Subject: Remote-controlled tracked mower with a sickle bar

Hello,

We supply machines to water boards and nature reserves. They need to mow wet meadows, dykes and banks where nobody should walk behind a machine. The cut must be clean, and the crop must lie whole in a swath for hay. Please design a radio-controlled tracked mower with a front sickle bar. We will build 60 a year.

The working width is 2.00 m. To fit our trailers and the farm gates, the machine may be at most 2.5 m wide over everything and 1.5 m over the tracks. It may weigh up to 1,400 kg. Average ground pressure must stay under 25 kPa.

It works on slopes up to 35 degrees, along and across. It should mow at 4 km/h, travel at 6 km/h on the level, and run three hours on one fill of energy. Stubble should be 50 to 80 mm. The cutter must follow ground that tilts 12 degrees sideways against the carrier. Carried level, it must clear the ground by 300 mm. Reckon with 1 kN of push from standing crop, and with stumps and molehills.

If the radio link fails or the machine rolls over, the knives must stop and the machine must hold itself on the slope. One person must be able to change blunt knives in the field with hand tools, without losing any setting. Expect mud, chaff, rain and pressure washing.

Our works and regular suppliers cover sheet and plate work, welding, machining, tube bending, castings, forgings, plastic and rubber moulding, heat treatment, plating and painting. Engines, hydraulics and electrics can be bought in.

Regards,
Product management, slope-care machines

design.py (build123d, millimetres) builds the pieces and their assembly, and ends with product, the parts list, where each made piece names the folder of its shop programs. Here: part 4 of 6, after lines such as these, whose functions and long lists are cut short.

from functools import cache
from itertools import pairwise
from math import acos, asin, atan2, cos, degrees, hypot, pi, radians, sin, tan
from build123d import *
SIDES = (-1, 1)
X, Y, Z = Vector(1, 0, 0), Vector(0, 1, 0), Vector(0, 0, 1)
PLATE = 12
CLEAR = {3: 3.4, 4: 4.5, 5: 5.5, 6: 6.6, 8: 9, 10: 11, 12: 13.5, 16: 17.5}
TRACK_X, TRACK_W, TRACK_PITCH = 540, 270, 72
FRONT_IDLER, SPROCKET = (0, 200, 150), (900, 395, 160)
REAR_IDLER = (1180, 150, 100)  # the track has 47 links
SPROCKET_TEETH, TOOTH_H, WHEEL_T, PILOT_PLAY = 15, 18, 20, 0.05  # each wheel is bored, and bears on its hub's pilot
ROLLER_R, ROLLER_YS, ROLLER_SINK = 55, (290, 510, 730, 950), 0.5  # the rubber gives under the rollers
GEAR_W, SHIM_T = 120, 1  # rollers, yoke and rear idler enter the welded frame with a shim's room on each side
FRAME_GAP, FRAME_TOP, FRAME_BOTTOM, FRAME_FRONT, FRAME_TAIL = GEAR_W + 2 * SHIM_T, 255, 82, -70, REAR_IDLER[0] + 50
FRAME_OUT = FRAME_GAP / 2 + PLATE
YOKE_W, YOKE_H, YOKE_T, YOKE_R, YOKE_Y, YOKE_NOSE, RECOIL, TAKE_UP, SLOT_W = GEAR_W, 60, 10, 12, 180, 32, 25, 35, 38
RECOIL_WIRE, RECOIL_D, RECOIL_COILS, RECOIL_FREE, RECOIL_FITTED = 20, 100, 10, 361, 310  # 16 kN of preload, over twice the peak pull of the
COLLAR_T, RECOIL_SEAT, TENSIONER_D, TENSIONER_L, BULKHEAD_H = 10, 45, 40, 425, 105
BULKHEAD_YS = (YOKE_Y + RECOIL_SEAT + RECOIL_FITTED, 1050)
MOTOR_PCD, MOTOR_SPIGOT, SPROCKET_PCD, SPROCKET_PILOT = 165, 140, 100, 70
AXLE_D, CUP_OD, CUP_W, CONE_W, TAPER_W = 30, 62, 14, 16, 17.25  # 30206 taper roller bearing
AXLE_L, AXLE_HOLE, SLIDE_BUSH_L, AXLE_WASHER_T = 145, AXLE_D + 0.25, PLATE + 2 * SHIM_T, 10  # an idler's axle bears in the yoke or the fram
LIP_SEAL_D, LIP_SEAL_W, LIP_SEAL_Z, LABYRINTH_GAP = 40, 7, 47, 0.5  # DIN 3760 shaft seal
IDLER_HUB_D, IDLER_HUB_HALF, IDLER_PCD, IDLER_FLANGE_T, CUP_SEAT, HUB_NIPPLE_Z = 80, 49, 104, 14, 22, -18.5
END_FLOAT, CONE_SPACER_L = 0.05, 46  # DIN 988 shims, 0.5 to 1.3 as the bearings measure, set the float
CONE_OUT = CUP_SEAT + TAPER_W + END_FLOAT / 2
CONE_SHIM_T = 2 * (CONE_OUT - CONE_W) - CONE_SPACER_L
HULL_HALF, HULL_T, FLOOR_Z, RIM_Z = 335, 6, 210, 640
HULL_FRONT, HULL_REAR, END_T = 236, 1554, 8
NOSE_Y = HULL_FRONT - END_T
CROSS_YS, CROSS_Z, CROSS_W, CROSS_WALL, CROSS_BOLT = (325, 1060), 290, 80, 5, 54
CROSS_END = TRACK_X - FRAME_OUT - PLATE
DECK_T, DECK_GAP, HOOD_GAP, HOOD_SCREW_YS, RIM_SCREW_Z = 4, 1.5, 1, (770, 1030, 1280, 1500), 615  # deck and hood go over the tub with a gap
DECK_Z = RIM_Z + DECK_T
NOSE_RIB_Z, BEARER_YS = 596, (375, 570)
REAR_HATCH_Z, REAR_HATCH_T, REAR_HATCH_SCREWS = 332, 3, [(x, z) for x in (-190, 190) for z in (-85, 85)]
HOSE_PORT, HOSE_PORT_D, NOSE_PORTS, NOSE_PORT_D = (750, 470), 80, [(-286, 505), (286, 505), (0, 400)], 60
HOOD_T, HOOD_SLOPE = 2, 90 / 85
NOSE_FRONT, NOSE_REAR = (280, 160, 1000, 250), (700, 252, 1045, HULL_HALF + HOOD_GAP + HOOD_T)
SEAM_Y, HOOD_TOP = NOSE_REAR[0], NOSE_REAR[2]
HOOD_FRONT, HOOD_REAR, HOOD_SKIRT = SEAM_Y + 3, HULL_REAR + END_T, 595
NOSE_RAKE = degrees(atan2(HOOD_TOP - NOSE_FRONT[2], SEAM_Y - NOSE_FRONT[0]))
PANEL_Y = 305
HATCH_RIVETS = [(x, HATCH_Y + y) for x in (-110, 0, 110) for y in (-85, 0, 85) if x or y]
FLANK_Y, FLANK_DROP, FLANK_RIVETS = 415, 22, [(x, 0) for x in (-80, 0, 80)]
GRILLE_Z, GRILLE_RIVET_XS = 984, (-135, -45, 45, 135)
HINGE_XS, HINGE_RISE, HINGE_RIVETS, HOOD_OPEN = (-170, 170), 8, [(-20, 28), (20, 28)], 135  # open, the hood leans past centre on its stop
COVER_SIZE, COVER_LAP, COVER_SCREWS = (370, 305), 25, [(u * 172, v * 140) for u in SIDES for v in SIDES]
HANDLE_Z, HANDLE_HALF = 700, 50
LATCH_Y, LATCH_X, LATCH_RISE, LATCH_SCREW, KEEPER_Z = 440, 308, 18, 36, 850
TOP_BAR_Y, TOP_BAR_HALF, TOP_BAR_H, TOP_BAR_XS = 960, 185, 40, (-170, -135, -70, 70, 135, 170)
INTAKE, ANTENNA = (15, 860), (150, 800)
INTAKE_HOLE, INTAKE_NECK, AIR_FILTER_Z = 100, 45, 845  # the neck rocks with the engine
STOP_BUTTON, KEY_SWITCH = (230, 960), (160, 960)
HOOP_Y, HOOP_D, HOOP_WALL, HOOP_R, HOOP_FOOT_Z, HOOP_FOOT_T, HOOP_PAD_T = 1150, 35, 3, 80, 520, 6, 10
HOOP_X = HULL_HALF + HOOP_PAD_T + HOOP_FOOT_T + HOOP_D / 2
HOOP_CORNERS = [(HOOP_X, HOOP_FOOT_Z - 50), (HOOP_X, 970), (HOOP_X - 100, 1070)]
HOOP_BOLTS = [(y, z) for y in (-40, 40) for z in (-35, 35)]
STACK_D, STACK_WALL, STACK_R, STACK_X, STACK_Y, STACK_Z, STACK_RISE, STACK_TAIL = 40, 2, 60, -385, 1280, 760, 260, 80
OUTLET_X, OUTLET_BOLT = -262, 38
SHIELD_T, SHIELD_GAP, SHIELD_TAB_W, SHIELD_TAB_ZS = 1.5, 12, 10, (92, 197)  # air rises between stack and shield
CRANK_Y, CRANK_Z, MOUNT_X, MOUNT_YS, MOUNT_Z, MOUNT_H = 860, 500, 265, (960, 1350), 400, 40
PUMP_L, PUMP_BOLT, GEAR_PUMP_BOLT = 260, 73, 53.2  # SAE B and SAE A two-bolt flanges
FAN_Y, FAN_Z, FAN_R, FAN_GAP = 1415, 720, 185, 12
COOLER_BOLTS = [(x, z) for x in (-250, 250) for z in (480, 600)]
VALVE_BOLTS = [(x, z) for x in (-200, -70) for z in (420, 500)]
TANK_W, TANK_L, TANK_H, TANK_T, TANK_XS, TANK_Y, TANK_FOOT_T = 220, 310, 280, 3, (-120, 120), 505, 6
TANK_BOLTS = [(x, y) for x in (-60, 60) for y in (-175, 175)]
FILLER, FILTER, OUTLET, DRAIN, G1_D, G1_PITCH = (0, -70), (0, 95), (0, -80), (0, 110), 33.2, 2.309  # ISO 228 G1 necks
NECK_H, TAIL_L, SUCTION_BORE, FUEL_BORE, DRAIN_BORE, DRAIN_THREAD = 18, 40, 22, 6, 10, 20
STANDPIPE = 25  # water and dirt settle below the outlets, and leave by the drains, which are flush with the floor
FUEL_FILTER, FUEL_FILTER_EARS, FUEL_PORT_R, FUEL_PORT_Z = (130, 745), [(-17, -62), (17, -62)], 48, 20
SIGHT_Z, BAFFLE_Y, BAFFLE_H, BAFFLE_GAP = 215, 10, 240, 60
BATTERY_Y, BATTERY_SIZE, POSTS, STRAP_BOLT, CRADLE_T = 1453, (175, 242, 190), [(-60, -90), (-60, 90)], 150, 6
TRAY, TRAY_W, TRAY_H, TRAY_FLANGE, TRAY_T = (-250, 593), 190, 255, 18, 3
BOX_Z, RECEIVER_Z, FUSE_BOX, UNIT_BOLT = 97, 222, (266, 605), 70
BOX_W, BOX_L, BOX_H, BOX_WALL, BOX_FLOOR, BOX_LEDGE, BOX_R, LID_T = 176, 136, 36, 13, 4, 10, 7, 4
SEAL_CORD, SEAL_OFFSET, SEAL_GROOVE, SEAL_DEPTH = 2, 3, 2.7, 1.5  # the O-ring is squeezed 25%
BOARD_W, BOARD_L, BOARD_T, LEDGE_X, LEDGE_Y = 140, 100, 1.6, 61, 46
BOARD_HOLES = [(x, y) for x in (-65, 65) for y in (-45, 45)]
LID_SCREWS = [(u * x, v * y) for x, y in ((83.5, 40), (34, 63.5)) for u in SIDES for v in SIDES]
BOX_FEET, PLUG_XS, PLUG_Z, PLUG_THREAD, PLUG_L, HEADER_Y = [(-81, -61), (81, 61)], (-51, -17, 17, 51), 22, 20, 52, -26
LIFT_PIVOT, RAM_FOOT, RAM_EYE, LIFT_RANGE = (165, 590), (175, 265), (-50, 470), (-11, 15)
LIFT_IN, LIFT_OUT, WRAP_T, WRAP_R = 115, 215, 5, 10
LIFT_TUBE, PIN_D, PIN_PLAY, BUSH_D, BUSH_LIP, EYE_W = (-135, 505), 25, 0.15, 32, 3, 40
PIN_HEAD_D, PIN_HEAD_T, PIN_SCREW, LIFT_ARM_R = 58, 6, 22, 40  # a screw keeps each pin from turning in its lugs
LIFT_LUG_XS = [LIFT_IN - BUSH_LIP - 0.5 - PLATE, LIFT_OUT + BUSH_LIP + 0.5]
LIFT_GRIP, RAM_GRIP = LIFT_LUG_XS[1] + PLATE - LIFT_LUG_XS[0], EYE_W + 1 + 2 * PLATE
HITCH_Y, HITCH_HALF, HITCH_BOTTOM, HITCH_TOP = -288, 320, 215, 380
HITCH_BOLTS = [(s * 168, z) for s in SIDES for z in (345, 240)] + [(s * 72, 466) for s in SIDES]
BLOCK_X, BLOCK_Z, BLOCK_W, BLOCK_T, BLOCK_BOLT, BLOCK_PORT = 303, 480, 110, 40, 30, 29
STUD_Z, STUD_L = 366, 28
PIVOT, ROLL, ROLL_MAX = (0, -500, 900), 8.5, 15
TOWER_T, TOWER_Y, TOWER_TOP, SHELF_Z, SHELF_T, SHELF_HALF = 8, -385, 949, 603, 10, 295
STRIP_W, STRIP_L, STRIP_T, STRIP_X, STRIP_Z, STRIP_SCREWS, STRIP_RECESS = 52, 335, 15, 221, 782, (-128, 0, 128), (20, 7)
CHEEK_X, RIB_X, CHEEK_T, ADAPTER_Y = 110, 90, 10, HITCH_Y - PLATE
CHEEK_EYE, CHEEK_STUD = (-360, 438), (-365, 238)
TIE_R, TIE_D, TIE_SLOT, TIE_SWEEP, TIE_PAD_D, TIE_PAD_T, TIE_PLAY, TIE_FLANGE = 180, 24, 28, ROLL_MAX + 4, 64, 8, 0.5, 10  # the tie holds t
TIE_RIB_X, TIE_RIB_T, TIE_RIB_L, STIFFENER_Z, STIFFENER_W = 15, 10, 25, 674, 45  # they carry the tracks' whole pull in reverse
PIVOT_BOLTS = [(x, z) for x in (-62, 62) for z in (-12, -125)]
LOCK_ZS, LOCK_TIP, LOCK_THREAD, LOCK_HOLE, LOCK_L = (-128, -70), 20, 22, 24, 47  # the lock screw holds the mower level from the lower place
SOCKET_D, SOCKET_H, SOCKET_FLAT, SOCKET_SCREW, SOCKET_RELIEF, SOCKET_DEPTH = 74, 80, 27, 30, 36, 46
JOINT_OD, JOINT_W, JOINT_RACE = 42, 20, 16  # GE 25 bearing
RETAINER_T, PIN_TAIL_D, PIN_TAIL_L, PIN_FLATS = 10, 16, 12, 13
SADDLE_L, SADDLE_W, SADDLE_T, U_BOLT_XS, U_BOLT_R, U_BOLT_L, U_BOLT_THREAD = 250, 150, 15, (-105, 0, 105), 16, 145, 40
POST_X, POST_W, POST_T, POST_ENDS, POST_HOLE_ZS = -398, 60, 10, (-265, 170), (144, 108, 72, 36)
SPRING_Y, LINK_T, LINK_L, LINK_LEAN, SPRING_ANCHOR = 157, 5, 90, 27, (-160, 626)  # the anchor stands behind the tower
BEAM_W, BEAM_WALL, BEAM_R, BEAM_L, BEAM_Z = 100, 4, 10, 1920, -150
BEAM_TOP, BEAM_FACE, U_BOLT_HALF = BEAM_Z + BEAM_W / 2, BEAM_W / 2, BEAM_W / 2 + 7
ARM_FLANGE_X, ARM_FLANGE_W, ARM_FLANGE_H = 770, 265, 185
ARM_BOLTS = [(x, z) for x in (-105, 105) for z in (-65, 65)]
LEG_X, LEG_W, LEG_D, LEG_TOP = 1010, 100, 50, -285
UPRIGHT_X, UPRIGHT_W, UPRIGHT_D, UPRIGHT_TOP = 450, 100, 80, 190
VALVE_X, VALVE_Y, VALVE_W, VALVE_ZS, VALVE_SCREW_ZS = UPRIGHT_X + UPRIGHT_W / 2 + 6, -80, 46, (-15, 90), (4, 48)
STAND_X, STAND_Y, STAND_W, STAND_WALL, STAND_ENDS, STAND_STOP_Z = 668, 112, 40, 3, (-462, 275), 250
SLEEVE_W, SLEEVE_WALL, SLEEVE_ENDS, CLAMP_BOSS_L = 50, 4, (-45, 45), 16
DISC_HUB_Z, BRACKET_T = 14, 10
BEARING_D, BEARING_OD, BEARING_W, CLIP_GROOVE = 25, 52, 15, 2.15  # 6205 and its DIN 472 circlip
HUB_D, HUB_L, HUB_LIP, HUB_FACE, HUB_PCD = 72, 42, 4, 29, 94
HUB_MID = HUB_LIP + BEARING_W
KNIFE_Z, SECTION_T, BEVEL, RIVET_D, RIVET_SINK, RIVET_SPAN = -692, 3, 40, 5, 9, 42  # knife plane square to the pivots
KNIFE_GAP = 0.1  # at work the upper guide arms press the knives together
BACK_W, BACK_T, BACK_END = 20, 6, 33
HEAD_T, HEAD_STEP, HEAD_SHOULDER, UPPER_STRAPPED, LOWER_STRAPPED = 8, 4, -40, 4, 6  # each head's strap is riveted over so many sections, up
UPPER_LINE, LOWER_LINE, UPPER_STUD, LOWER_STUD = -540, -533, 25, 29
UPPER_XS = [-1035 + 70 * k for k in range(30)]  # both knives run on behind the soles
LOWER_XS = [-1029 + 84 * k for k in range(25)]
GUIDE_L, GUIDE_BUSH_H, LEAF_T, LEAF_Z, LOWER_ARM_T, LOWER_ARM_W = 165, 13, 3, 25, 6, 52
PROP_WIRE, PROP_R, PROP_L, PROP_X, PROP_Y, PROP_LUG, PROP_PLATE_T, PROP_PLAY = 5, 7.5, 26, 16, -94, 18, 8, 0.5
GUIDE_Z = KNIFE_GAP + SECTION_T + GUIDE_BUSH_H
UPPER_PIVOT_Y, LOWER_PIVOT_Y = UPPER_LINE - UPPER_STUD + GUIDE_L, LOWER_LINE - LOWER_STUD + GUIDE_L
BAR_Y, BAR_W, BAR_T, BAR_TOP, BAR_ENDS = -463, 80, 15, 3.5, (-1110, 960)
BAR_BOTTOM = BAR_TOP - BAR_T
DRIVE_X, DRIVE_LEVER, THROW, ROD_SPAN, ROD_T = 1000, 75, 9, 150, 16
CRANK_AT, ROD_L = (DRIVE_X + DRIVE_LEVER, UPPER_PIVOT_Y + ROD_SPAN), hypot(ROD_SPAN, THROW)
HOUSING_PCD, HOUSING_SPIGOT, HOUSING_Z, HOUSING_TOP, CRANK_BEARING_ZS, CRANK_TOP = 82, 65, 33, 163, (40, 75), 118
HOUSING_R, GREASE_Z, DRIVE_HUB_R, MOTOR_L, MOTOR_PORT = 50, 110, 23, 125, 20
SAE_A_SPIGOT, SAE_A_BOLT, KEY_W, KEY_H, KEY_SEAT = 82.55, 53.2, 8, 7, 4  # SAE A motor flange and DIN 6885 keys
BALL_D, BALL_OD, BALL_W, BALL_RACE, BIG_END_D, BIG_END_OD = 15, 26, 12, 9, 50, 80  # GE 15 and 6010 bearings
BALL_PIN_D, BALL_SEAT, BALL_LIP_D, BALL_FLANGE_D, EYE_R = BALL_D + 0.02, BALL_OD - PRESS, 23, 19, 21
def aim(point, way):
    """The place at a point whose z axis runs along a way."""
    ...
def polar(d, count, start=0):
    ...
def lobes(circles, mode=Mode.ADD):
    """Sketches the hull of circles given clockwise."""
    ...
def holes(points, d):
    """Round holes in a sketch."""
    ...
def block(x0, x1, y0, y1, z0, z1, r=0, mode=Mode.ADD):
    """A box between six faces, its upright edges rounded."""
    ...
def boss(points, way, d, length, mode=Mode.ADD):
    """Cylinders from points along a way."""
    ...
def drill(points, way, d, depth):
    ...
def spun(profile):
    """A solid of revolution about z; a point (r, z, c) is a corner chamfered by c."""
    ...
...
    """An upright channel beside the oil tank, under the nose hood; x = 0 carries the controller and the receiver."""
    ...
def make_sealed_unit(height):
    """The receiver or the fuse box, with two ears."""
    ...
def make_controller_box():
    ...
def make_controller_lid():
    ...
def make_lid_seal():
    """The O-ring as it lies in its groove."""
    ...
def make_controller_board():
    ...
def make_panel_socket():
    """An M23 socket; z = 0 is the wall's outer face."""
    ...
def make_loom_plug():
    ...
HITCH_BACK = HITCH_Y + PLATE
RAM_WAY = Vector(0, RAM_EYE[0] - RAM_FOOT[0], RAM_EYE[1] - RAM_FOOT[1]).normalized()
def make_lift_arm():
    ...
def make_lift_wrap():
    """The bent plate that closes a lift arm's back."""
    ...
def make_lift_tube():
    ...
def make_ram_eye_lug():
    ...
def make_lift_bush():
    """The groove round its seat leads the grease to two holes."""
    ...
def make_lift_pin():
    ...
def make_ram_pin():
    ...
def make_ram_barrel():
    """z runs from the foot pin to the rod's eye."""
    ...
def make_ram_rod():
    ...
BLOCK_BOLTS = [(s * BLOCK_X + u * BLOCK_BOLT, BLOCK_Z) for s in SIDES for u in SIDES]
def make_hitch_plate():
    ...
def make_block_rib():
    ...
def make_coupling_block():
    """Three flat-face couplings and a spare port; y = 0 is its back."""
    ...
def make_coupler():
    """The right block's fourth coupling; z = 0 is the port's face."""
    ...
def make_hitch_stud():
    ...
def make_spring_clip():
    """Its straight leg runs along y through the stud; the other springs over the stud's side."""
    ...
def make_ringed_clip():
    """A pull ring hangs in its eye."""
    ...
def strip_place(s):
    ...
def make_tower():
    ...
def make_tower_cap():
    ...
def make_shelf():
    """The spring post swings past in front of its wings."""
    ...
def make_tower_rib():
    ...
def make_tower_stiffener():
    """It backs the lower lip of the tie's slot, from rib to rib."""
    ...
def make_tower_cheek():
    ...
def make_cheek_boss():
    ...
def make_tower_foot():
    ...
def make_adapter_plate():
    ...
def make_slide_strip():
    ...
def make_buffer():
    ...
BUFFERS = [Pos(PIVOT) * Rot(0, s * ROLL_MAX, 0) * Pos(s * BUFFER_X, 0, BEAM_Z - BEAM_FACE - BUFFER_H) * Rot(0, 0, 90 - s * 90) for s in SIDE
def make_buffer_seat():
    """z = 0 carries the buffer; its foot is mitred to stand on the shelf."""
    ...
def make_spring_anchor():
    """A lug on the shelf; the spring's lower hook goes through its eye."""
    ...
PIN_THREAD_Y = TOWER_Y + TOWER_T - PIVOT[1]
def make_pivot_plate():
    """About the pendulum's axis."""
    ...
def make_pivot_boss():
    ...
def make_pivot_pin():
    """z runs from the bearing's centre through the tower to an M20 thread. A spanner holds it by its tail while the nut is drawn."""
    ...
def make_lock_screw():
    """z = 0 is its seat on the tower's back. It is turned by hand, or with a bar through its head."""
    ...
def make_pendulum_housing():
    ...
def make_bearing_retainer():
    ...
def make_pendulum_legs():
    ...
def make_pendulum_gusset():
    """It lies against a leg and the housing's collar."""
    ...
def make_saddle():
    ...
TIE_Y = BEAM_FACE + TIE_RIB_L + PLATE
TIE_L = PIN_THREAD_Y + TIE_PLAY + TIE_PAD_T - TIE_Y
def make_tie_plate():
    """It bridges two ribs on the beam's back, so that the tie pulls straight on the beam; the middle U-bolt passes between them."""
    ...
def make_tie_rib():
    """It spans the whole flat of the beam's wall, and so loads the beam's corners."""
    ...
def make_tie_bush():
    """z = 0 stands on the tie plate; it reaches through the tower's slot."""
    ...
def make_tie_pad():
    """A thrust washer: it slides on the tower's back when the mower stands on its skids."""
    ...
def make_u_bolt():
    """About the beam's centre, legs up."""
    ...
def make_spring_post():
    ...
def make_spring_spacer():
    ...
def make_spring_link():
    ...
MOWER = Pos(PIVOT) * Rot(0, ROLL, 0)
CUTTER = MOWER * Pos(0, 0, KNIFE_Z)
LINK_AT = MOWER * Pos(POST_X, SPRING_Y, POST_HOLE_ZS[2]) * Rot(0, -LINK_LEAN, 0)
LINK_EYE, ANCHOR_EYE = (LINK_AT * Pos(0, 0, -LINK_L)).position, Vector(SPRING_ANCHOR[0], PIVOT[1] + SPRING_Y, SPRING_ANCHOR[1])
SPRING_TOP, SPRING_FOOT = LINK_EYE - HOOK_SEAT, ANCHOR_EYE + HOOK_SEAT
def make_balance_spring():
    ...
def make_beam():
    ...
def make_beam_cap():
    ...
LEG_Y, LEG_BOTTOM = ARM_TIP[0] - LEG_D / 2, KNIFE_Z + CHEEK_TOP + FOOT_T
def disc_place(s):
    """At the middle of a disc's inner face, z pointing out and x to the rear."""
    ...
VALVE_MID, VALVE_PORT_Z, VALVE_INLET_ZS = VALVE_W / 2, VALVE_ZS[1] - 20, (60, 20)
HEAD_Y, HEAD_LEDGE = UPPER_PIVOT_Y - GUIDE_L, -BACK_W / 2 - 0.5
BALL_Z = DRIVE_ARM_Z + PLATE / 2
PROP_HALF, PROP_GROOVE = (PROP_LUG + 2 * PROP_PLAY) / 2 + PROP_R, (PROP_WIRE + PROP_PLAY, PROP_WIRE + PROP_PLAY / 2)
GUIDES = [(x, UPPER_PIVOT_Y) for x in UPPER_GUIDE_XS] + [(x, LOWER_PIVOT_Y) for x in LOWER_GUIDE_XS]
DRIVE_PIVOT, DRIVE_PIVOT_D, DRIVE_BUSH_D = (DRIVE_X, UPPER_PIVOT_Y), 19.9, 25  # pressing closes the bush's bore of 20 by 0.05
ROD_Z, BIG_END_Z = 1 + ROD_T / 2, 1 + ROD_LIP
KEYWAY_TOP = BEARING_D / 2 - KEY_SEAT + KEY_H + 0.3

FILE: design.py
def make_knife_motor():
    """Orbital motor with G1/2 end ports; z = 0 is its flange."""
    with BuildPart() as p:
        with BuildSketch():
            lobes([(0, SAE_A_BOLT, 13), (0, 0, 47), (0, -SAE_A_BOLT, 13), (0, 0, 47)])
            holes([(0, s * SAE_A_BOLT) for s in SIDES], CLEAR[12])
        extrude(amount=15)
        add(spun([(0, -6), (SAE_A_SPIGOT / 2, -6, 0.5), (SAE_A_SPIGOT / 2, 0), (38, 0), (38, 35), (43, 40), (43, MOTOR_L, 4), (0, MOTOR_L)]))
        boss([(s * MOTOR_PORT, 0, MOTOR_L) for s in SIDES], Z, 28, 20)
        drill([(0, 0, -6)], Z, BEARING_D + 0.1, 40)
        drill([(0, 0, 24)], Z, 34, 10)
    return p.part


def make_knife_motor_shaft():
    with BuildPart() as p:
        add(spun([(0, -43), (12.48, -43, 1), (12.48, 24.1), (16.9, 24.1), (16.9, 33.9), (0, 33.9)]))
        block(-KEY_W / 2, KEY_W / 2, 0, KEYWAY_TOP - 0.3, -40, -12)
    return p.part


# ---------------------------------------------------------------- Where the copies go

PLACES, BODIES = {}, {"hull": []}
HERE, FLIP, OVER = [Location()], Rot(180, 0, 0), Rot(0, 180, 0)
UP, RIGHT = MOWER.z_axis.direction, MOWER.x_axis.direction
HAND = {-1: "left", 1: "right"}


def fit(name, piece, places, *bodies):
    """The copies of a piece. They are shared out in consecutive runs among the bodies named, or stay on the hull."""
    PLACES[name] = places
    for k in range(len(places)):
        BODIES.setdefault(bodies[k * len(bodies) // len(places)] if bodies else "hull", []).append(f"{name}-{k + 1}")
    return [place * piece for place in places]


def both(what):
    return [f"{HAND[s]} {what}" for s in SIDES]


def on(frames, *spots):
    """Each spot, a point or a place, in each frame."""
    return [frame * (spot if isinstance(spot, Location) else Pos(spot)) for frame in frames for spot in spots]


def flanks(x, t):
    """For a plate drawn from x = 0 to t: its places at the same distance x to the left and right."""
    return [Pos(-x - t, 0, 0), Pos(x, 0, 0)]


def axle(s, y, z):
    """On a track's middle plane, z pointing out."""
    return aim((s * TRACK_X, y, z), X * s)

def ends(half):
    """The two ends of an axle, z pointing out of each."""
    return Pos(0, 0, -half) * FLIP, Pos(0, 0, half)


def heads(points, z, down=False):
    return [Pos(*q, z) * FLIP if down else Pos(*q, z) for q in points]


FRONT_AXLES, REAR_AXLES, SPROCKET_AXLES = [[axle(s, *wheel[:2]) for s in SIDES] for wheel in (FRONT_IDLER, REAR_IDLER, SPROCKET)]
ROLLER_AXLES = [axle(s, y, ROLLER_Z) for s in SIDES for y in ROLLER_YS]
ROLLERS = [f"{HAND[s]} roller {k + 1}" for s in SIDES for k in range(len(ROLLER_YS))]
TRAVEL_MOTORS = on(SPROCKET_AXLES, (0, 0, -FRAME_OUT))
RECOILS = [aim((s * TRACK_X, YOKE_Y, FRONT_IDLER[1]), Y) for s in SIDES]
DISCS = [disc_place(s) for s in SIDES]
IDLER_AXLES = FRONT_AXLES + REAR_AXLES
IDLER_BEARINGS = on(IDLER_AXLES, *ends(CUP_SEAT))
BUSH_ENDS = ends(GEAR_W / 2 + SLIDE_BUSH_L)
AXLE_WASHERS = on(FRONT_AXLES, *BUSH_ENDS) + on(REAR_AXLES, ends(FRAME_OUT)[0], BUSH_ENDS[1])
HUBS = on(DISCS, (0, 0, DISC_HUB_Z))
HUB_BEARINGS = on(HUBS, (0, 0, HUB_LIP), (0, 0, HUB_MID))
IDLERS = both("front idler") + both("rear idler")
AXLE_BODIES = [*both("yoke"), "hull", "hull"]
CROSS_FLANGES = [aim((s * CROSS_END, y, CROSS_Z), X * s) for s in SIDES for y in CROSS_YS]
TANKS = [Pos(x, TANK_Y, DECK_TOP + TANK_FOOT_T) for x in TANK_XS]
NECKS = on(TANKS, (*FILLER, TANK_H), (*FILTER, TANK_H))
OUTLETS, DRAINS = [on(TANKS, Pos(*q, 0) * FLIP) for q in (OUTLET, DRAIN)]
FRONT_NECKS = on(TANKS, aim((0, -TANK_L / 2, SIGHT_Z), -Y))
TAILS = on(OUTLETS + DRAINS, (0, 0, NECK_H))
FUEL_FILTER_AT = Pos(*FUEL_FILTER, DECK_TOP)
BATTERY_AT = Pos(0, BATTERY_Y, INNER_FLOOR) * Rot(0, 0, -90)
REAR_HATCH_AT = aim((0, HOOD_REAR, REAR_HATCH_Z), Y)
TRAY_AT = Pos(*TRAY, DECK_TOP)
BOX_AT, RECEIVER_AT = TRAY_AT * Plane((0, 0, BOX_Z), x_dir=-Z, z_dir=-X).location, TRAY_AT * aim((0, 0, RECEIVER_Z), -X)
FUSE_BOX_AT = Pos(*FUSE_BOX, DECK_TOP) * Rot(0, 0, 90)
SOCKETS = on([BOX_AT], *[aim((x, -BOX_L / 2, PLUG_Z), -Y) for x in PLUG_XS])
EARS = [(s * UNIT_BOLT, 0) for s in SIDES]
COVER_SEATS = on(COVERS, *heads(COVER_SCREWS, 0))
HANDLE_AT = aim((0, PANEL_Y, HANDLE_Z), -Y)
TOP_BUFFER_SEATS = [aim((x, TOP_BAR_Y, HOOD_TOP + 26), -Y) for x in TOP_BAR_XS]
HINGES = [Pos(x, SEAM_Y, HOOD_TOP + HINGE_RISE) for x in HINGE_XS]
LATCHES = [Pos(s * LATCH_X, LATCH_Y, DECK_TOP + LATCH_RISE) * Rot(0, 0, 90 - s * 90) for s in SIDES]
KEEPERS = [keeper_place(s) for s in SIDES]
FLANKS = [flank_place(s) for s in SIDES]
HOOP_FEET = [aim((s * (HULL_HALF + HOOP_PAD_T), HOOP_Y, HOOP_FOOT_Z), X * s) for s in SIDES]
STACK_AT = Pos(0, STACK_Y, STACK_Z)
SWITCHES = [aim((x, HOOD_REAR, z), Y) for x, z in (STOP_BUTTON, KEY_SWITCH)]
LIFT_PINS = [aim((s * (LIFT_LUG_XS[1] + PLATE), *LIFT_PIVOT), X * s) for s in SIDES]
RAM_PINS = [aim((RAM_GRIP / 2, *q), X) * Rot(0, 0, turn) for q, turn in ((RAM_FOOT, 0), (RAM_EYE, 180))]
LIFT_ARMS = flanks(LIFT_IN, PLATE) + flanks(LIFT_OUT - PLATE, PLATE)
RAM_AT = Plane((0, *RAM_FOOT), x_dir=X, z_dir=RAM_WAY).location
STUDS = [Plane((s * x, y, z), x_dir=Y * -s, z_dir=X * s).location for x, y, z in ((HITCH_HALF, HITCH_Y + PLATE / 2, STUD_Z), (CHEEK_X + CHEEK_T, *CHEEK_STUD)) for s in SIDES]
STRIPS = [strip_place(s) for s in SIDES]
STRIP_SEATS = on(STRIPS, *[aim((0, STRIP_RECESS[1] - STRIP_T, z), -Y) for z in STRIP_SCREWS])
PENDULUM = aim(PIVOT, Y)
ROLLED = MOWER * aim((0, 0, 0), Y)
TIE_AT = MOWER * aim((0, TIE_Y, -TIE_R), Y)
U_BOLTS = on([MOWER], *[(x, 0, BEAM_Z) for x in U_BOLT_XS], Pos(POST_X, 0, BEAM_Z) * Rot(-90, 0, 0))
ARM_FLANGES = on([MOWER], *[(s * ARM_FLANGE_X, -BEAM_FACE, BEAM_Z) for s in SIDES])
ARM_NUTS = on(ARM_FLANGES, *[aim((x, -PLATE, z), -Y) for x, z in ARM_BOLTS])
LEGS = on([MOWER], *[(s * LEG_X, LEG_Y, LEG_BOTTOM) for s in SIDES])
UPRIGHT_AT = MOWER * Pos(UPRIGHT_X, 0, 0)
VALVE_AT = MOWER * Pos(VALVE_X, VALVE_Y, 0)
FEED_AT, RETURN_AT = VALVE_AT * aim((VALVE_MID, -26, VALVE_PORT_Z), -Y), VALVE_AT * aim((VALVE_MID, 0, VALVE_ZS[0]), -Z)
SLEEVE_AT = MOWER * Pos(STAND_X, STAND_Y, BEAM_Z)
STAND_AT = MOWER * Pos(STAND_X, STAND_Y - (SLEEVE_W - STAND_W) / 2 + SLEEVE_WALL, 0)
SPRING_BOLT = MOWER * aim((POST_X, BEAM_FACE, POST_HOLE_ZS[2]), -Y)
KNIVES = ["upper knife", "lower knife"]


def upper(x, y=UPPER_LINE):
    return CUTTER * Pos(x, y, KNIFE_GAP / 2)


def lower(x, y=LOWER_LINE):
    return CUTTER * Pos(x, y, -KNIFE_GAP / 2) * OVER


def layers(x, y):
    """The upper and the lower half of the knife drive, z pointing out of each."""
    return on([CUTTER], (x, y, 0), Pos(x, y, 0) * OVER)


UPPER_SECTIONS, LOWER_SECTIONS = [upper(x) for x in UPPER_XS], [lower(x) for x in LOWER_XS]
BACK_TOP = SECTION_T + BACK_T
RIVET_SPOTS = [(s * RIVET_SPAN / 2, 0, BACK_TOP) for s in SIDES]
HEADS = [upper(DRIVE_X), lower(DRIVE_X)]
STRAPPED = UPPER_SECTIONS[-UPPER_STRAPPED:] + LOWER_SECTIONS[-LOWER_STRAPPED:]
GUIDE_PIVOTS = on([CUTTER], *[(*q, 0) for q in GUIDES])
GUIDE_ARMS = [f"{knife.split()[0]} guide {k + 1}" for knife in KNIVES for k in range(4)]
CARTRIDGES = on(GUIDE_PIVOTS[:4], (0, 0, LEAF_Z)) + on(GUIDE_PIVOTS[4:], (0, 0, GUIDE_Z))
HOLDERS = on(GUIDE_PIVOTS, (0, 0, BAR_BOTTOM))
PROP_PLATES, PROPS = on(GUIDE_PIVOTS[:4], (0, 0, BAR_TOP)), [f"prop {k + 1}" for k in range(4)]
PROP_HINGES = on(PROP_PLATES, (PROP_X, PROP_Y, PROP_GROOVE[1] / 2))
DRIVE_ARMS, RODS = ["upper drive arm", "lower drive arm"], ["upper rod", "lower rod"]
CRANK = CUTTER * Pos(*CRANK_AT, 0)
CRANK_BEARINGS = on([CRANK], *[(0, 0, z) for z in CRANK_BEARING_ZS])
KNIFE_BALLS, ROD_PINS = on(layers(DRIVE_X, HEAD_Y), (0, 0, BALL_Z)), layers(CRANK_AT[0], UPPER_PIVOT_Y)
BIG_ENDS = on(layers(*CRANK_AT), (THROW, 0, BIG_END_Z))
NIPPLES = [MOWER * aim((SOCKET_D / 2, 0, 0), X), CRANK * aim((-HOUSING_R, 0, GREASE_Z), -X), *(CUTTER * aim((DRIVE_X - DRIVE_HUB_R, UPPER_PIVOT_Y, -s * BALL_Z), -X) for s in SIDES)]
ROD_LEAN = degrees(atan2(THROW, ROD_SPAN))
ARM_PLACES = on([CUTTER], (*DRIVE_PIVOT, BALL_Z), (*DRIVE_PIVOT, -BALL_Z))
ROD_PLACES = on(BIG_ENDS, Pos(0, 0, ROD_Z - BIG_END_Z) * Rot(0, 0, -ROD_LEAN))
EYE_NIPPLES = on(ARM_PLACES, aim((EYE_R, -GUIDE_L, 0), X)) + on(ROD_PLACES, aim((0, -ROD_L - EYE_R, 0), -Y))

if __name__ == "__main__":
    inner_6205, outer_6205 = make_ring(BEARING_D, 33.6, BEARING_W), make_ring(34.2, BEARING_OD, BEARING_W)
    circlip_52, circlip_25 = make_circlip(46, 54.9, 2, 14), make_circlip(23.9, 30, 1.2, 3)
    inner_ge15, outer_ge15 = (make_ball_joint(BALL_D, BALL_OD, BALL_W, BALL_RACE, part) for part in ("inner", "outer"))
    assembly = Compound(children=[
        *fit("Tub", make_tub(), HERE),  # Tub
        *fit("Front plate", make_front_plate(), HERE),  # Front plate
        *fit("Nose rib", make_nose_rib(), HERE),  # Nose rib
        *fit("Rear plate", make_rear_plate(), HERE),  # Rear plate
        *fit("Rear hatch", make_rear_hatch(), [REAR_HATCH_AT]),  # Rear hatch
        *fit("Hatch screw", make_button_screw(8, 12), on([REAR_HATCH_AT], *heads(REAR_HATCH_SCREWS, REAR_HATCH_T))),  # Hatch screw
        *fit("Nose grommet", make_grommet(NOSE_PORT_D, END_T), [aim((x, NOSE_Y, z), -Y) for x, z in NOSE_PORTS]),  # Nose grommet
        *fit("Side grommet", make_grommet(HOSE_PORT_D, HULL_T), [aim((s * HULL_HALF, *HOSE_PORT), X * s) for s in SIDES]),  # Side grommet
        *fit("Cross tube", make_cross_tube(), [aim((-CROSS_END, y, CROSS_Z), X) for y in CROSS_YS]),  # Cross tube
        *fit("Cross flange", make_cross_flange(), CROSS_FLANGES),  # Cross flange
        *fit("Engine bracket", make_engine_bracket(), [Pos(x, y, MOUNT_Z) * Rot(0, 0, 180 * (x < 0)) for x, y in ENGINE_FEET]),  # Engine bracket
        *fit("Deck lug", make_deck_lug(), [Pos(x, y, DECK_Z) * Rot(0, 0, 180 * (x < 0)) for x, y in DECK_SCREWS]),  # Deck lug
        *fit("Hoop pad", make_hoop_pad(), on(HOOP_FEET, (0, 0, -HOOP_PAD_T))),  # Hoop pad
        *fit("Lift lug", make_lift_lug(), on([p for x in LIFT_LUG_XS for p in flanks(x, PLATE)], (0, *LIFT_PIVOT))),  # Lift lug
        *fit("Ram foot lug", make_ram_foot_lug(), on(flanks(RAM_GRIP / 2 - PLATE, PLATE), (0, *RAM_FOOT))),  # Ram foot lug
        *fit("Inner frame plate", make_inner_frame_plate(), flanks(TRACK_X - FRAME_OUT, PLATE)),  # Inner frame plate
        *fit("Outer frame plate", make_outer_frame_plate(), flanks(TRACK_X + FRAME_GAP / 2, PLATE)),  # Outer frame plate
        *fit("Bulkhead", make_bulkhead(), [Pos(s * TRACK_X, y, 0) for s in SIDES for y in BULKHEAD_YS]),  # Bulkhead
        *fit("Frame cover", make_frame_cover(), [Pos(s * (TRACK_X + 3), 0, 0) for s in SIDES]),  # Frame cover
        *fit("Frame bolt", make_bolt(12, 25), on(CROSS_FLANGES, *heads(CROSS_BOLTS, 0, down=True))),  # Frame bolt
        *fit("Track", make_track(), [Pos(s * TRACK_X, 0, 0) for s in SIDES]),  # Track
        *fit("Travel motor", make_travel_motor(), TRAVEL_MOTORS),  # Travel motor
        *fit("Travel motor hub", make_travel_hub(), TRAVEL_MOTORS, *both("sprocket")),  # Travel motor hub
        *fit("Travel motor screw", make_cap_screw(12, 30), on(TRAVEL_MOTORS, *heads(polar(MOTOR_PCD, 6), -16, down=True))),  # Travel motor screw
        *fit("Sprocket", make_sprocket(), [aim((s * TRACK_X - WHEEL_T / 2, *SPROCKET[:2]), X) for s in SIDES], *both("sprocket")),  # Sprocket
        *fit("Sprocket screw", make_cap_screw(12, 40), on(SPROCKET_AXLES, *heads(polar(SPROCKET_PCD, 6), WHEEL_T / 2)), *both("sprocket")),  # Sprocket screw
        *fit("Roller axle", make_roller_axle(), ROLLER_AXLES),  # Roller axle
        *fit("Roller", make_roller_shell(), ROLLER_AXLES, *ROLLERS),  # Roller
        *fit("Roller shim", make_roller_shim(), on(ROLLER_AXLES, *ends(GEAR_W / 2))),  # Roller shim
        *fit("Axle bolt", make_bolt(12, 30), on(ROLLER_AXLES, *ends(FRAME_OUT))),  # Axle bolt
        *fit("Front idler", make_front_idler(), on(FRONT_AXLES, (0, 0, -WHEEL_T / 2)), *IDLERS[:2]),  # Front idler
        *fit("Rear idler", make_rear_idler(), on(REAR_AXLES, (0, 0, -WHEEL_T / 2)), *IDLERS[2:]),  # Rear idler
        *fit("Idler hub", make_idler_hub(), IDLER_AXLES, *IDLERS),  # Idler hub
        *fit("Idler bearing outer ring", make_cup(), IDLER_BEARINGS, *IDLERS),  # Idler bearing outer ring
        *fit("Idler bearing inner ring", make_cone(), on(IDLER_BEARINGS, (0, 0, END_FLOAT / 2)), *AXLE_BODIES),  # Idler bearing inner ring
        *fit("Cone spacer", make_cone_spacer(), on(IDLER_AXLES, (0, 0, CONE_W - CONE_OUT)), *AXLE_BODIES),  # Cone spacer
        *fit("Cone shim", make_ring(AXLE_D, 42, CONE_SHIM_T), on(IDLER_AXLES, (0, 0, CONE_OUT - CONE_W - CONE_SHIM_T)), *AXLE_BODIES),  # Cone shim
        *fit("Idler seal", make_lip_seal(), on(on(IDLER_AXLES, *ends(LIP_SEAL_Z)), FLIP), *IDLERS),  # Idler seal
        *fit("Idler nipple", make_grease_nipple(), on(IDLER_AXLES, aim(((IDLER_HUB_D - PILOT_PLAY) / 2, 0, HUB_NIPPLE_Z), X)), *IDLERS),  # Idler nipple
        *fit("Idler screw", make_cap_screw(10, 30), on(IDLER_AXLES, *heads(polar(IDLER_PCD, 4, 45), -WHEEL_T / 2, down=True)), *IDLERS),  # Idler screw
        *fit("Idler axle", make_idler_axle(), IDLER_AXLES, *AXLE_BODIES),  # Idler axle
        *fit("Front axle sleeve", make_front_axle_sleeve(), on(FRONT_AXLES, *ends(CONE_OUT)), *both("yoke")),  # Front axle sleeve
        *fit("Rear axle sleeve", make_rear_axle_sleeve(), on(REAR_AXLES, *ends(CONE_OUT))),  # Rear axle sleeve
        *fit("Rear axle shim", make_ring(AXLE_D, 42, SHIM_T), on(REAR_AXLES, ends(GEAR_W / 2)[0])),  # Rear axle shim
        *fit("Yoke", make_yoke(), [Pos(s * TRACK_X, *FRONT_IDLER[:2]) for s in SIDES], *both("yoke")),  # Yoke
        *fit("Slide bush", make_slide_bush(), on(FRONT_AXLES, *ends(GEAR_W / 2)) + on(REAR_AXLES, (0, 0, GEAR_W / 2)), *both("yoke"), "hull"),  # Slide bush
        *fit("Axle washer", make_axle_washer(), AXLE_WASHERS, *AXLE_BODIES),  # Axle washer
        *fit("Idler bolt", make_bolt(12, 30), on(AXLE_WASHERS, (0, 0, AXLE_WASHER_T)), *AXLE_BODIES),  # Idler bolt
        *fit("Tensioner", make_tensioner(), RECOILS, *both("yoke")),  # Tensioner
        *fit("Tensioner bolt", make_bolt(12, 25), on(RECOILS, Pos(0, 0, -YOKE_T) * FLIP), *both("yoke")),  # Tensioner bolt
        *fit("Tensioner nut", make_tensioner_nut(), on(RECOILS, (0, 0, RECOIL_SEAT + RECOIL_FITTED + PLATE)), *both("yoke")),  # Tensioner nut
        *fit("Recoil spring", make_recoil_spring(), on(RECOILS, (0, 0, RECOIL_SEAT))),  # Recoil spring
        *fit("Engine mount", make_engine_mount(), heads(ENGINE_FEET, MOUNT_Z)),  # Engine mount
        *fit("Engine", make_engine(), [ENGINE_AT]),  # Engine
        *fit("Engine fan", make_fan(), [aim((0, FAN_Y, FAN_Z), Y)]),  # Engine fan
        *fit("Air filter", make_air_filter(), [ENGINE_AT]),  # Air filter
        *fit("Muffler", make_muffler(), [ENGINE_AT]),  # Muffler
        *fit("Engine bolt", make_bolt(10, 25), heads(ENGINE_FEET, MOUNT_Z + MOUNT_H + PLATE)),  # Engine bolt
        *fit("Travel pump", make_travel_pump(), [ENGINE_AT]),  # Travel pump
        *fit("Tool pump", make_gear_pump(), [ENGINE_AT * Pos(0, -PUMP_L, 0)]),  # Tool pump
        *fit("Pump screw", make_cap_screw(12, 35), on([ENGINE_AT], *[aim((s * x, y - 15, 0), -Y) for x, y in ((PUMP_BOLT, 0), (GEAR_PUMP_BOLT, -PUMP_L)) for s in SIDES])),  # Pump screw
        *fit("Cooler", make_cooler(), [Pos(0, HULL_REAR, 0)]),  # Cooler
        *fit("Cooler bolt", make_bolt(8, 25), [aim((x, HOOD_REAR, z), Y) for x, z in COOLER_BOLTS]),  # Cooler bolt
        *fit("Valve bank", make_valve_bank(), [Pos(0, HULL_FRONT, 0)]),  # Valve bank
        *fit("Valve bank bolt", make_bolt(8, 25), [aim((x, NOSE_Y, z), -Y) for x, z in VALVE_BOLTS]),  # Valve bank bolt
        *fit("Battery", make_battery(), [BATTERY_AT]),  # Battery
        *fit("Main fuse", make_main_fuse(), [BATTERY_AT * Pos(*POSTS[0], BATTERY_SIZE[2] - 15)]),  # Main fuse
        *fit("Battery cradle", make_battery_cradle(), [BATTERY_AT]),  # Battery cradle
        *fit("Battery strap", make_battery_strap(), [BATTERY_AT * Pos(0, 0, CRADLE_T)]),  # Battery strap
        *fit("Strap bolt", make_bolt(6, 16), heads(STRAP_BOLTS, INNER_FLOOR + CRADLE_T + 3)),  # Strap bolt
        *fit("Tray", make_tray(), [TRAY_AT]),  # Tray
        *fit("Tray nut", make_clinch_nut(), on([RECEIVER_AT], *heads(EARS, -TRAY_T, down=True)) + on([BOX_AT], *heads(BOX_FEET, -TRAY_T, down=True))),  # Tray nut
        *fit("Fuse box", make_sealed_unit(55), [FUSE_BOX_AT]),  # Fuse box
        *fit("Receiver", make_sealed_unit(40), [RECEIVER_AT]),  # Receiver
        *fit("Unit screw", make_button_screw(6, 12), on([RECEIVER_AT, FUSE_BOX_AT], *heads(EARS, 4))),  # Unit screw
        *fit("Tray screw", make_cap_screw(6, 50), on([BOX_AT], *heads(BOX_FEET, BOX_H + LID_T))),  # Tray screw
        *fit("Controller box", make_controller_box(), [BOX_AT]),  # Controller box
        *fit("Controller board", make_controller_board(), [BOX_AT * Pos(0, 0, BOX_LEDGE)]),  # Controller board
        *fit("Board screw", make_cap_screw(3, 6), on([BOX_AT], *heads(BOARD_HOLES, BOX_LEDGE + BOARD_T))),  # Board screw
        *fit("Lid seal", make_lid_seal(), [BOX_AT * Pos(0, 0, BOX_H - SEAL_DEPTH + SEAL_CORD / 2)]),  # Lid seal
        *fit("Controller lid", make_controller_lid(), [BOX_AT * Pos(0, 0, BOX_H)]),  # Controller lid
        *fit("Lid screw", make_cap_screw(4, 12), on([BOX_AT], *heads(LID_SCREWS, BOX_H + LID_T))),  # Lid screw
        *fit("Panel socket", make_panel_socket(), SOCKETS),  # Panel socket
        *fit("Loom plug", make_loom_plug(), SOCKETS),  # Loom plug
        *fit("Deck", make_deck(), HERE),  # Deck
        *fit("Deck bearer", make_deck_bearer(), [Pos(0, y, DECK_Z) for y in BEARER_YS]),  # Deck bearer
        *fit("Deck nut", make_clinch_nut(), heads(DECK_NUTS, DECK_Z, down=True)),  # Deck nut
        *fit("Deck screw", make_button_screw(8, 16), heads(DECK_SCREWS, DECK_TOP)),  # Deck screw
        *fit("Tank shell", make_tank_shell(), TANKS),  # Tank shell
        *fit("Tank cover", make_tank_cover(), TANKS),  # Tank cover
        *fit("Tank side", make_tank_side(), on(TANKS, *flanks(TANK_W / 2 - TANK_T, TANK_T))),  # Tank side
        *fit("Tank baffle", make_tank_baffle(), TANKS),  # Tank baffle
        *fit("Tank foot", make_tank_foot(), on(TANKS, *[(x, 0, 0) for x, _ in TANK_BOLTS[::2]])),  # Tank foot
        *fit("Tank neck", make_tank_neck(), NECKS + OUTLETS + DRAINS + FRONT_NECKS),  # Tank neck
        *fit("Suction tail", make_hose_tail(SUCTION_BORE, STANDPIPE), TAILS[:1]),  # Suction tail
        *fit("Fuel tail", make_hose_tail(FUEL_BORE, STANDPIPE), TAILS[1:2]),  # Fuel tail
        *fit("Drain tail", make_hose_tail(DRAIN_BORE), TAILS[2:]),  # Drain tail
        *fit("Drain valve", make_drain_valve(), heads(TANK_DRAINS, INNER_FLOOR)),  # Drain valve
        *fit("Fuel filter", make_fuel_filter(), [FUEL_FILTER_AT]),  # Fuel filter
        *fit("Filter bolt", make_bolt(6, 16), heads(FUEL_FILTER_BOLTS, DECK_TOP + 6)),  # Filter bolt
        *fit("Filler cap", make_tank_plug(70, 28, 16), on(NECKS[::2], (0, 0, NECK_H))),  # Filler cap
        *fit("Return filter", make_tank_plug(80, 65, 170), on(NECKS[1:2], (0, 0, NECK_H))),  # Return filter
        *fit("Fuel sender", make_tank_plug(50, 22, 270), on(NECKS[3:], (0, 0, NECK_H))),  # Fuel sender
        *fit("Sight glass", make_tank_plug(45, 12, 16), on(FRONT_NECKS, (0, 0, NECK_H))),  # Sight glass
        *fit("Tank bolt", make_bolt(6, 16), on(TANKS, *heads(TANK_BOLTS, 0))),  # Tank bolt
        *fit("Engine hood", make_engine_hood(), HERE),  # Engine hood
        *fit("Rear grille", make_rear_grille(), HERE),  # Rear grille

        *fit("Side cover", make_side_cover(), COVERS),  # Side cover
        *fit("Cover nut", make_clinch_nut(), on(COVER_SEATS, Pos(0, 0, -HOOD_T) * FLIP)),  # Cover nut
        *fit("Cover screw", make_button_screw(6, 10), on(COVER_SEATS, (0, 0, HOOD_T))),  # Cover screw
        *fit("Hood screw", make_button_screw(6, 10), [aim((s * NOSE_REAR[3], y, RIM_SCREW_Z), X * s) for s in SIDES for y in HOOD_SCREW_YS]),  # Hood screw
        *fit("Top bar", make_top_bar(), HERE),  # Top bar
        *fit("Top bar rivet", make_rivet(5, 5), [Pos(x, TOP_BAR_Y + 24, HOOD_TOP + 3) for x in TOP_BAR_XS[1:5]]),  # Top bar rivet
        *fit("Top buffer", make_top_buffer(), HERE),  # Top buffer
        *fit("Top buffer screw", make_button_screw(6, 16), on(TOP_BUFFER_SEATS, (0, 0, 5))),  # Top buffer screw
        *fit("Top buffer nut", make_locknut(6), on(TOP_BUFFER_SEATS, Pos(0, 0, -3) * FLIP)),  # Top buffer nut
        *fit("Pre-cleaner", make_pre_cleaner(), [Pos(*INTAKE, HOOD_TOP)]),  # Pre-cleaner
        *fit("Intake grommet", make_grommet(INTAKE_HOLE, HOOD_T), [Pos(*INTAKE, HOOD_TOP)]),  # Intake grommet
        *fit("Antenna", make_antenna(), [Pos(*ANTENNA, HOOD_TOP)]),  # Antenna
        *fit("Antenna nut", make_locknut(12), [Pos(*ANTENNA, HOOD_TOP - HOOD_T) * FLIP]),  # Antenna nut
        *fit("Stop button", make_stop_button(), SWITCHES[:1]),  # Stop button
        *fit("Key switch", make_key_switch(), SWITCHES[1:]),  # Key switch
        *fit("Panel nut", make_ring(22, 30, 7), on(SWITCHES, Pos(0, 0, -HOOD_T) * FLIP)),  # Panel nut
        *fit("Exhaust stack", make_exhaust_stack(), [STACK_AT]),  # Exhaust stack
        *fit("Exhaust flange", make_exhaust_flange(), [STACK_AT]),  # Exhaust flange
        *fit("Heat shield", make_heat_shield(), [STACK_AT * Pos(STACK_X, 0, 0)]),  # Heat shield
        *fit("Shield tab", make_shield_tab(), on([STACK_AT], *[Pos(STACK_X, 0, z) * Rot(0, 0, turn) for turn in (180, 270) for z in SHIELD_TAB_ZS])),  # Shield tab
        *fit("Exhaust screw", make_cap_screw(8, 20), on([STACK_AT], *[aim((OUTLET_X - 8, s * OUTLET_BOLT, 0), -X) for s in SIDES])),  # Exhaust screw
        *fit("Hoop", make_hoop(), [Pos(0, HOOP_Y, 0)]),  # Hoop
        *fit("Hoop foot", make_hoop_foot(), HOOP_FEET),  # Hoop foot
        *fit("Hoop cap", make_hoop_cap(), [Pos(s * HOOP_X, HOOP_Y, HOOP_CORNERS[0][1]) for s in SIDES]),  # Hoop cap
        *fit("Hoop screw", make_cap_screw(10, 16), on(HOOP_FEET, *heads(HOOP_BOLTS, HOOP_FOOT_T))),  # Hoop screw
        *fit("Nose hood", make_nose_hood(), HERE, "nose"),  # Nose hood
        *fit("Nose panel", make_nose_panel(), HERE, "nose"),  # Nose panel
        *fit("Handle", make_handle(), [HANDLE_AT], "nose"),  # Handle
        *fit("Handle screw", make_button_screw(6, 12), on([HANDLE_AT], *heads([(s * HANDLE_HALF, 0) for s in SIDES], -HOOD_T, down=True)), "nose"),  # Handle screw
        *fit("Nose grille", make_nose_grille(), HERE, "nose"),  # Nose grille
        *fit("Roof vent", make_roof_vent(), [NOSE_ROOF], "nose"),  # Roof vent
        *fit("Flank strip", make_flank_strip(), on(FLANKS, (0, 0, -2 * HOOD_T)), "nose"),  # Flank strip
        *fit("Vent rivet", make_rivet(4, 4), on([NOSE_ROOF], *heads(HATCH_RIVETS, HOOD_T)) + [aim((x, PANEL_Y - HOOD_T, GRILLE_Z), -Y) for x in GRILLE_RIVET_XS] + on(FLANKS, *heads(FLANK_RIVETS, 0)), "nose"),  # Vent rivet
        *fit("Hinge base", make_hinge_base(), HINGES),  # Hinge base
        *fit("Hinge leaf", make_hinge_leaf(), on(HINGES, Rot(NOSE_RAKE, 0, 0)), "nose"),  # Hinge leaf
        *fit("Hinge rivet", make_rivet(5, 6), on(HINGES, *heads(HINGE_RIVETS, 4 - HINGE_RISE)) + on([NOSE_ROOF], *[(x + u, -v, 4) for x in HINGE_XS for u, v in HINGE_RIVETS]), "hull", "nose"),  # Hinge rivet
        *fit("Latch keeper", make_keeper(), KEEPERS, "nose"),  # Latch keeper
        *fit("Keeper rivet", make_rivet(5, 5), on(KEEPERS, *[aim((3, y, -22), X) for y in (-14, 14)]), "nose"),  # Keeper rivet
        *fit("Latch base", make_latch_base(), LATCHES),  # Latch base
        *fit("Latch", make_latch(), LATCHES, *both("latch")),  # Latch
        *fit("Latch screw", make_button_screw(6, 12), heads(LATCH_SCREWS, DECK_TOP + 3)),  # Latch screw
        *fit("Lift arm", make_lift_arm(), LIFT_ARMS, "lift"),  # Lift arm
        *fit("Lift wrap", make_lift_wrap(), flanks(LIFT_IN, LIFT_OUT - LIFT_IN), "lift"),  # Lift wrap
        *fit("Lift tube", make_lift_tube(), [aim((-LIFT_IN, *LIFT_TUBE), X)], "lift"),  # Lift tube
        *fit("Ram eye lug", make_ram_eye_lug(), on(flanks(RAM_GRIP / 2 - PLATE, PLATE), (0, *RAM_EYE)), "lift"),  # Ram eye lug
        *fit("Hitch plate", make_hitch_plate(), HERE, "lift"),  # Hitch plate
        *fit("Block rib", make_block_rib(), [Pos(s * BLOCK_X, 0, 0) for s in SIDES], "lift"),  # Block rib
        *fit("Hitch stud", make_hitch_stud(), STUDS, "lift"),  # Hitch stud
        *fit("Spring clip", make_spring_clip(), on(STUDS[2:], (0, 0, STUD_L - 11)), "lift"),  # Spring clip
        *fit("Ringed clip", make_ringed_clip(), on(STUDS[:2], (0, 0, STUD_L - 11)), "lift"),  # Ringed clip
        *fit("Lift bush", make_lift_bush(), [aim((s * x, *LIFT_PIVOT), X * s * way) for x, way in ((LIFT_IN, 1), (LIFT_OUT, -1)) for s in SIDES], "lift"),  # Lift bush
        *fit("Lift pin", make_lift_pin(), LIFT_PINS),  # Lift pin
        *fit("Ram pin", make_ram_pin(), RAM_PINS, "hull", "lift"),  # Ram pin
        *fit("Pin circlip", circlip_25, on(LIFT_PINS, (0, 0, -LIFT_GRIP - 1.75)) + on(RAM_PINS, (0, 0, -RAM_GRIP - 1.75)), "hull", "hull", "hull", "lift"),  # Pin circlip
        *fit("Pin screw", make_cap_screw(6, 16), on(LIFT_PINS + RAM_PINS, (PIN_SCREW, 0, PIN_HEAD_T)), "hull", "hull", "hull", "lift"),  # Pin screw
        *fit("Lift nipple", make_grease_nipple(), on(LIFT_ARMS, (PLATE / 2, LIFT_PIVOT[0], LIFT_PIVOT[1] + LIFT_ARM_R)), "lift"),  # Lift nipple
        *fit("Lift cylinder", make_ram_barrel(), [RAM_AT], "lift cylinder"),  # Lift cylinder
        *fit("Lift cylinder rod", make_ram_rod(), [RAM_AT], "lift rod"),  # Lift cylinder rod
        *fit("Coupling block", make_coupling_block(), [Pos(s * BLOCK_X, HITCH_Y, BLOCK_Z) for s in SIDES], "lift"),  # Coupling block
        *fit("Coupler", make_coupler(), [aim((BLOCK_X + BLOCK_PORT, HITCH_Y - BLOCK_T, BLOCK_Z + BLOCK_PORT), -Y)], "lift"),  # Coupler
        *fit("Block bolt", make_bolt(10, 30), [aim((x, HITCH_BACK, z), Y) for x, z in BLOCK_BOLTS], "lift"),  # Block bolt
        *fit("Adapter plate", make_adapter_plate(), HERE, "lift"),  # Adapter plate
        *fit("Hitch bolt", make_bolt(16, 45), [aim((x, ADAPTER_Y, z), -Y) for x, z in HITCH_BOLTS], "lift"),  # Hitch bolt
        *fit("Hitch nut", make_locknut(16), [aim((x, HITCH_BACK, z), Y) for x, z in HITCH_BOLTS], "lift"),  # Hitch nut
        *fit("Tower cheek", make_tower_cheek(), flanks(CHEEK_X, CHEEK_T), "lift"),  # Tower cheek
        *fit("Cheek boss", make_cheek_boss(), [aim((s * (CHEEK_X + CHEEK_T), *CHEEK_EYE), X * s) for s in SIDES], "lift"),  # Cheek boss
        *fit("Tower foot", make_tower_foot(), HERE, "lift"),  # Tower foot
        *fit("Shelf", make_shelf(), HERE, "lift"),  # Shelf
        *fit("Tower", make_tower(), HERE, "lift"),  # Tower
        *fit("Tower rib", make_tower_rib(), flanks(RIB_X, CHEEK_T), "lift"),  # Tower rib
        *fit("Tower stiffener", make_tower_stiffener(), HERE, "lift"),  # Tower stiffener
        *fit("Tower cap", make_tower_cap(), HERE, "lift"),  # Tower cap
        *fit("Spring anchor", make_spring_anchor(), [Pos(ANCHOR_EYE)], "lift"),  # Spring anchor
        *fit("Slide strip", make_slide_strip(), STRIPS, "lift"),  # Slide strip
        *fit("Strip washer", make_ring(8.4, 16, 1.6), STRIP_SEATS, "lift"),  # Strip washer
        *fit("Strip screw", make_button_screw(8, 30), on(STRIP_SEATS, (0, 0, 1.6)), "lift"),  # Strip screw
        *fit("Strip nut", make_locknut(8), on(STRIP_SEATS, Pos(0, 0, STRIP_RECESS[1] - STRIP_T - TOWER_T) * FLIP), "lift"),  # Strip nut
        *fit("Buffer seat", make_buffer_seat(), BUFFERS, "lift"),  # Buffer seat
        *fit("Roll buffer", make_buffer(), BUFFERS, "lift"),  # Roll buffer
        *fit("Pivot plate", make_pivot_plate(), [Pos(PIVOT)], "lift"),  # Pivot plate
        *fit("Pivot boss", make_pivot_boss(), [PENDULUM], "lift"),  # Pivot boss
        *fit("Pivot plate bolt", make_bolt(12, 40), [aim((x, TOWER_Y - PLATE, PIVOT[2] + z), -Y) for x, z in PIVOT_BOLTS], "lift"),  # Pivot plate bolt
        *fit("Pivot plate nut", make_locknut(12), [aim((x, TOWER_Y + TOWER_T, PIVOT[2] + z), Y) for x, z in PIVOT_BOLTS], "lift"),  # Pivot plate nut
        *fit("Lock screw", make_lock_screw(), [aim((0, TOWER_Y + TOWER_T, PIVOT[2] + LOCK_ZS[1]), Y)], "lift"),  # Lock screw
        *fit("Pivot pin", make_pivot_pin(), [PENDULUM], "lift"),  # Pivot pin
        *fit("Pivot washer", make_ring(21, 37, 3), on([PENDULUM], (0, 0, PIN_THREAD_Y)), "lift"),  # Pivot washer
        *fit("Pivot nut", make_locknut(20), on([PENDULUM], (0, 0, PIN_THREAD_Y + 3)), "lift"),  # Pivot nut
        *fit("Pendulum bearing inner ring", make_ball_joint(BEARING_D, JOINT_OD, JOINT_W, JOINT_RACE, "inner"), [PENDULUM], "lift"),  # Pendulum bearing inner ring
        *fit("Pendulum bearing outer ring", make_ball_joint(BEARING_D, JOINT_OD, JOINT_W, JOINT_RACE, "outer"), [ROLLED], "mower"),  # Pendulum bearing outer ring
        *fit("Pendulum housing", make_pendulum_housing(), [MOWER], "mower"),  # Pendulum housing
        *fit("Bearing retainer", make_bearing_retainer(), [ROLLED], "mower"),  # Bearing retainer
        *fit("Retainer screw", make_cap_screw(10, 25), on([ROLLED], *[(0, s * SOCKET_SCREW, SOCKET_FLAT + RETAINER_T) for s in SIDES]), "mower"),  # Retainer screw
        *fit("Pendulum legs", make_pendulum_legs(), [MOWER], "mower"),  # Pendulum legs
        *fit("Saddle", make_saddle(), [MOWER], "mower"),  # Saddle
        *fit("Pendulum gusset", make_pendulum_gusset(), on([MOWER], Rot(0, 0, 180), (0, 0, 0)), "mower"),  # Pendulum gusset
        *fit("Tie plate", make_tie_plate(), [MOWER], "mower"),  # Tie plate
        *fit("Tie rib", make_tie_rib(), on([MOWER], *flanks(TIE_RIB_X, TIE_RIB_T)), "mower"),  # Tie rib
        *fit("Tie bush", make_tie_bush(), [TIE_AT], "mower"),  # Tie bush
        *fit("Tie pad", make_tie_pad(), [TIE_AT * Pos(0, 0, TIE_L - TIE_PAD_T)], "mower"),  # Tie pad
        *fit("Tie bolt", make_bolt(12, 70), [TIE_AT * Pos(0, 0, TIE_L + TIE_FLANGE)], "mower"),  # Tie bolt
        *fit("U-bolt", make_u_bolt(), U_BOLTS, "mower"),  # U-bolt
        *fit("U-bolt nut", make_locknut(12), [q for u, t in zip(U_BOLTS, (SADDLE_T,) * 3 + (POST_T,)) for q in on([u], *[(0, s * U_BOLT_HALF, BEAM_FACE + t) for s in SIDES])], "mower"),  # U-bolt nut
        *fit("Spring post", make_spring_post(), [MOWER * Pos(POST_X, 0, 0)], "mower"),  # Spring post
        *fit("Spring bolt", make_bolt(12, 130), [SPRING_BOLT], "mower"),  # Spring bolt
        *fit("Spring spacer", make_spring_spacer(), [SPRING_BOLT * Pos(0, 0, -POST_T) * FLIP], "mower"),  # Spring spacer
        *fit("Spring link", make_spring_link(), [LINK_AT], "mower"),  # Spring link
        *fit("Spring nut", make_locknut(12), [SPRING_BOLT * Pos(0, 0, BEAM_FACE - SPRING_Y - LINK_T / 2) * FLIP], "mower"),  # Spring nut
        *fit("Balance spring", make_balance_spring(), [aim(SPRING_FOOT, SPRING_TOP - SPRING_FOOT) * Rot(0, 0, 90)], "lift"),  # Balance spring
        *fit("Beam", make_beam(), [MOWER * aim((-BEAM_L / 2, 0, BEAM_Z), X)], "mower"),  # Beam
        *fit("Beam cap", make_beam_cap(), on([MOWER], *[Plane((s * BEAM_L / 2, 0, BEAM_Z), x_dir=Y * s, z_dir=X * s).location for s in SIDES]), "mower"),  # Beam cap
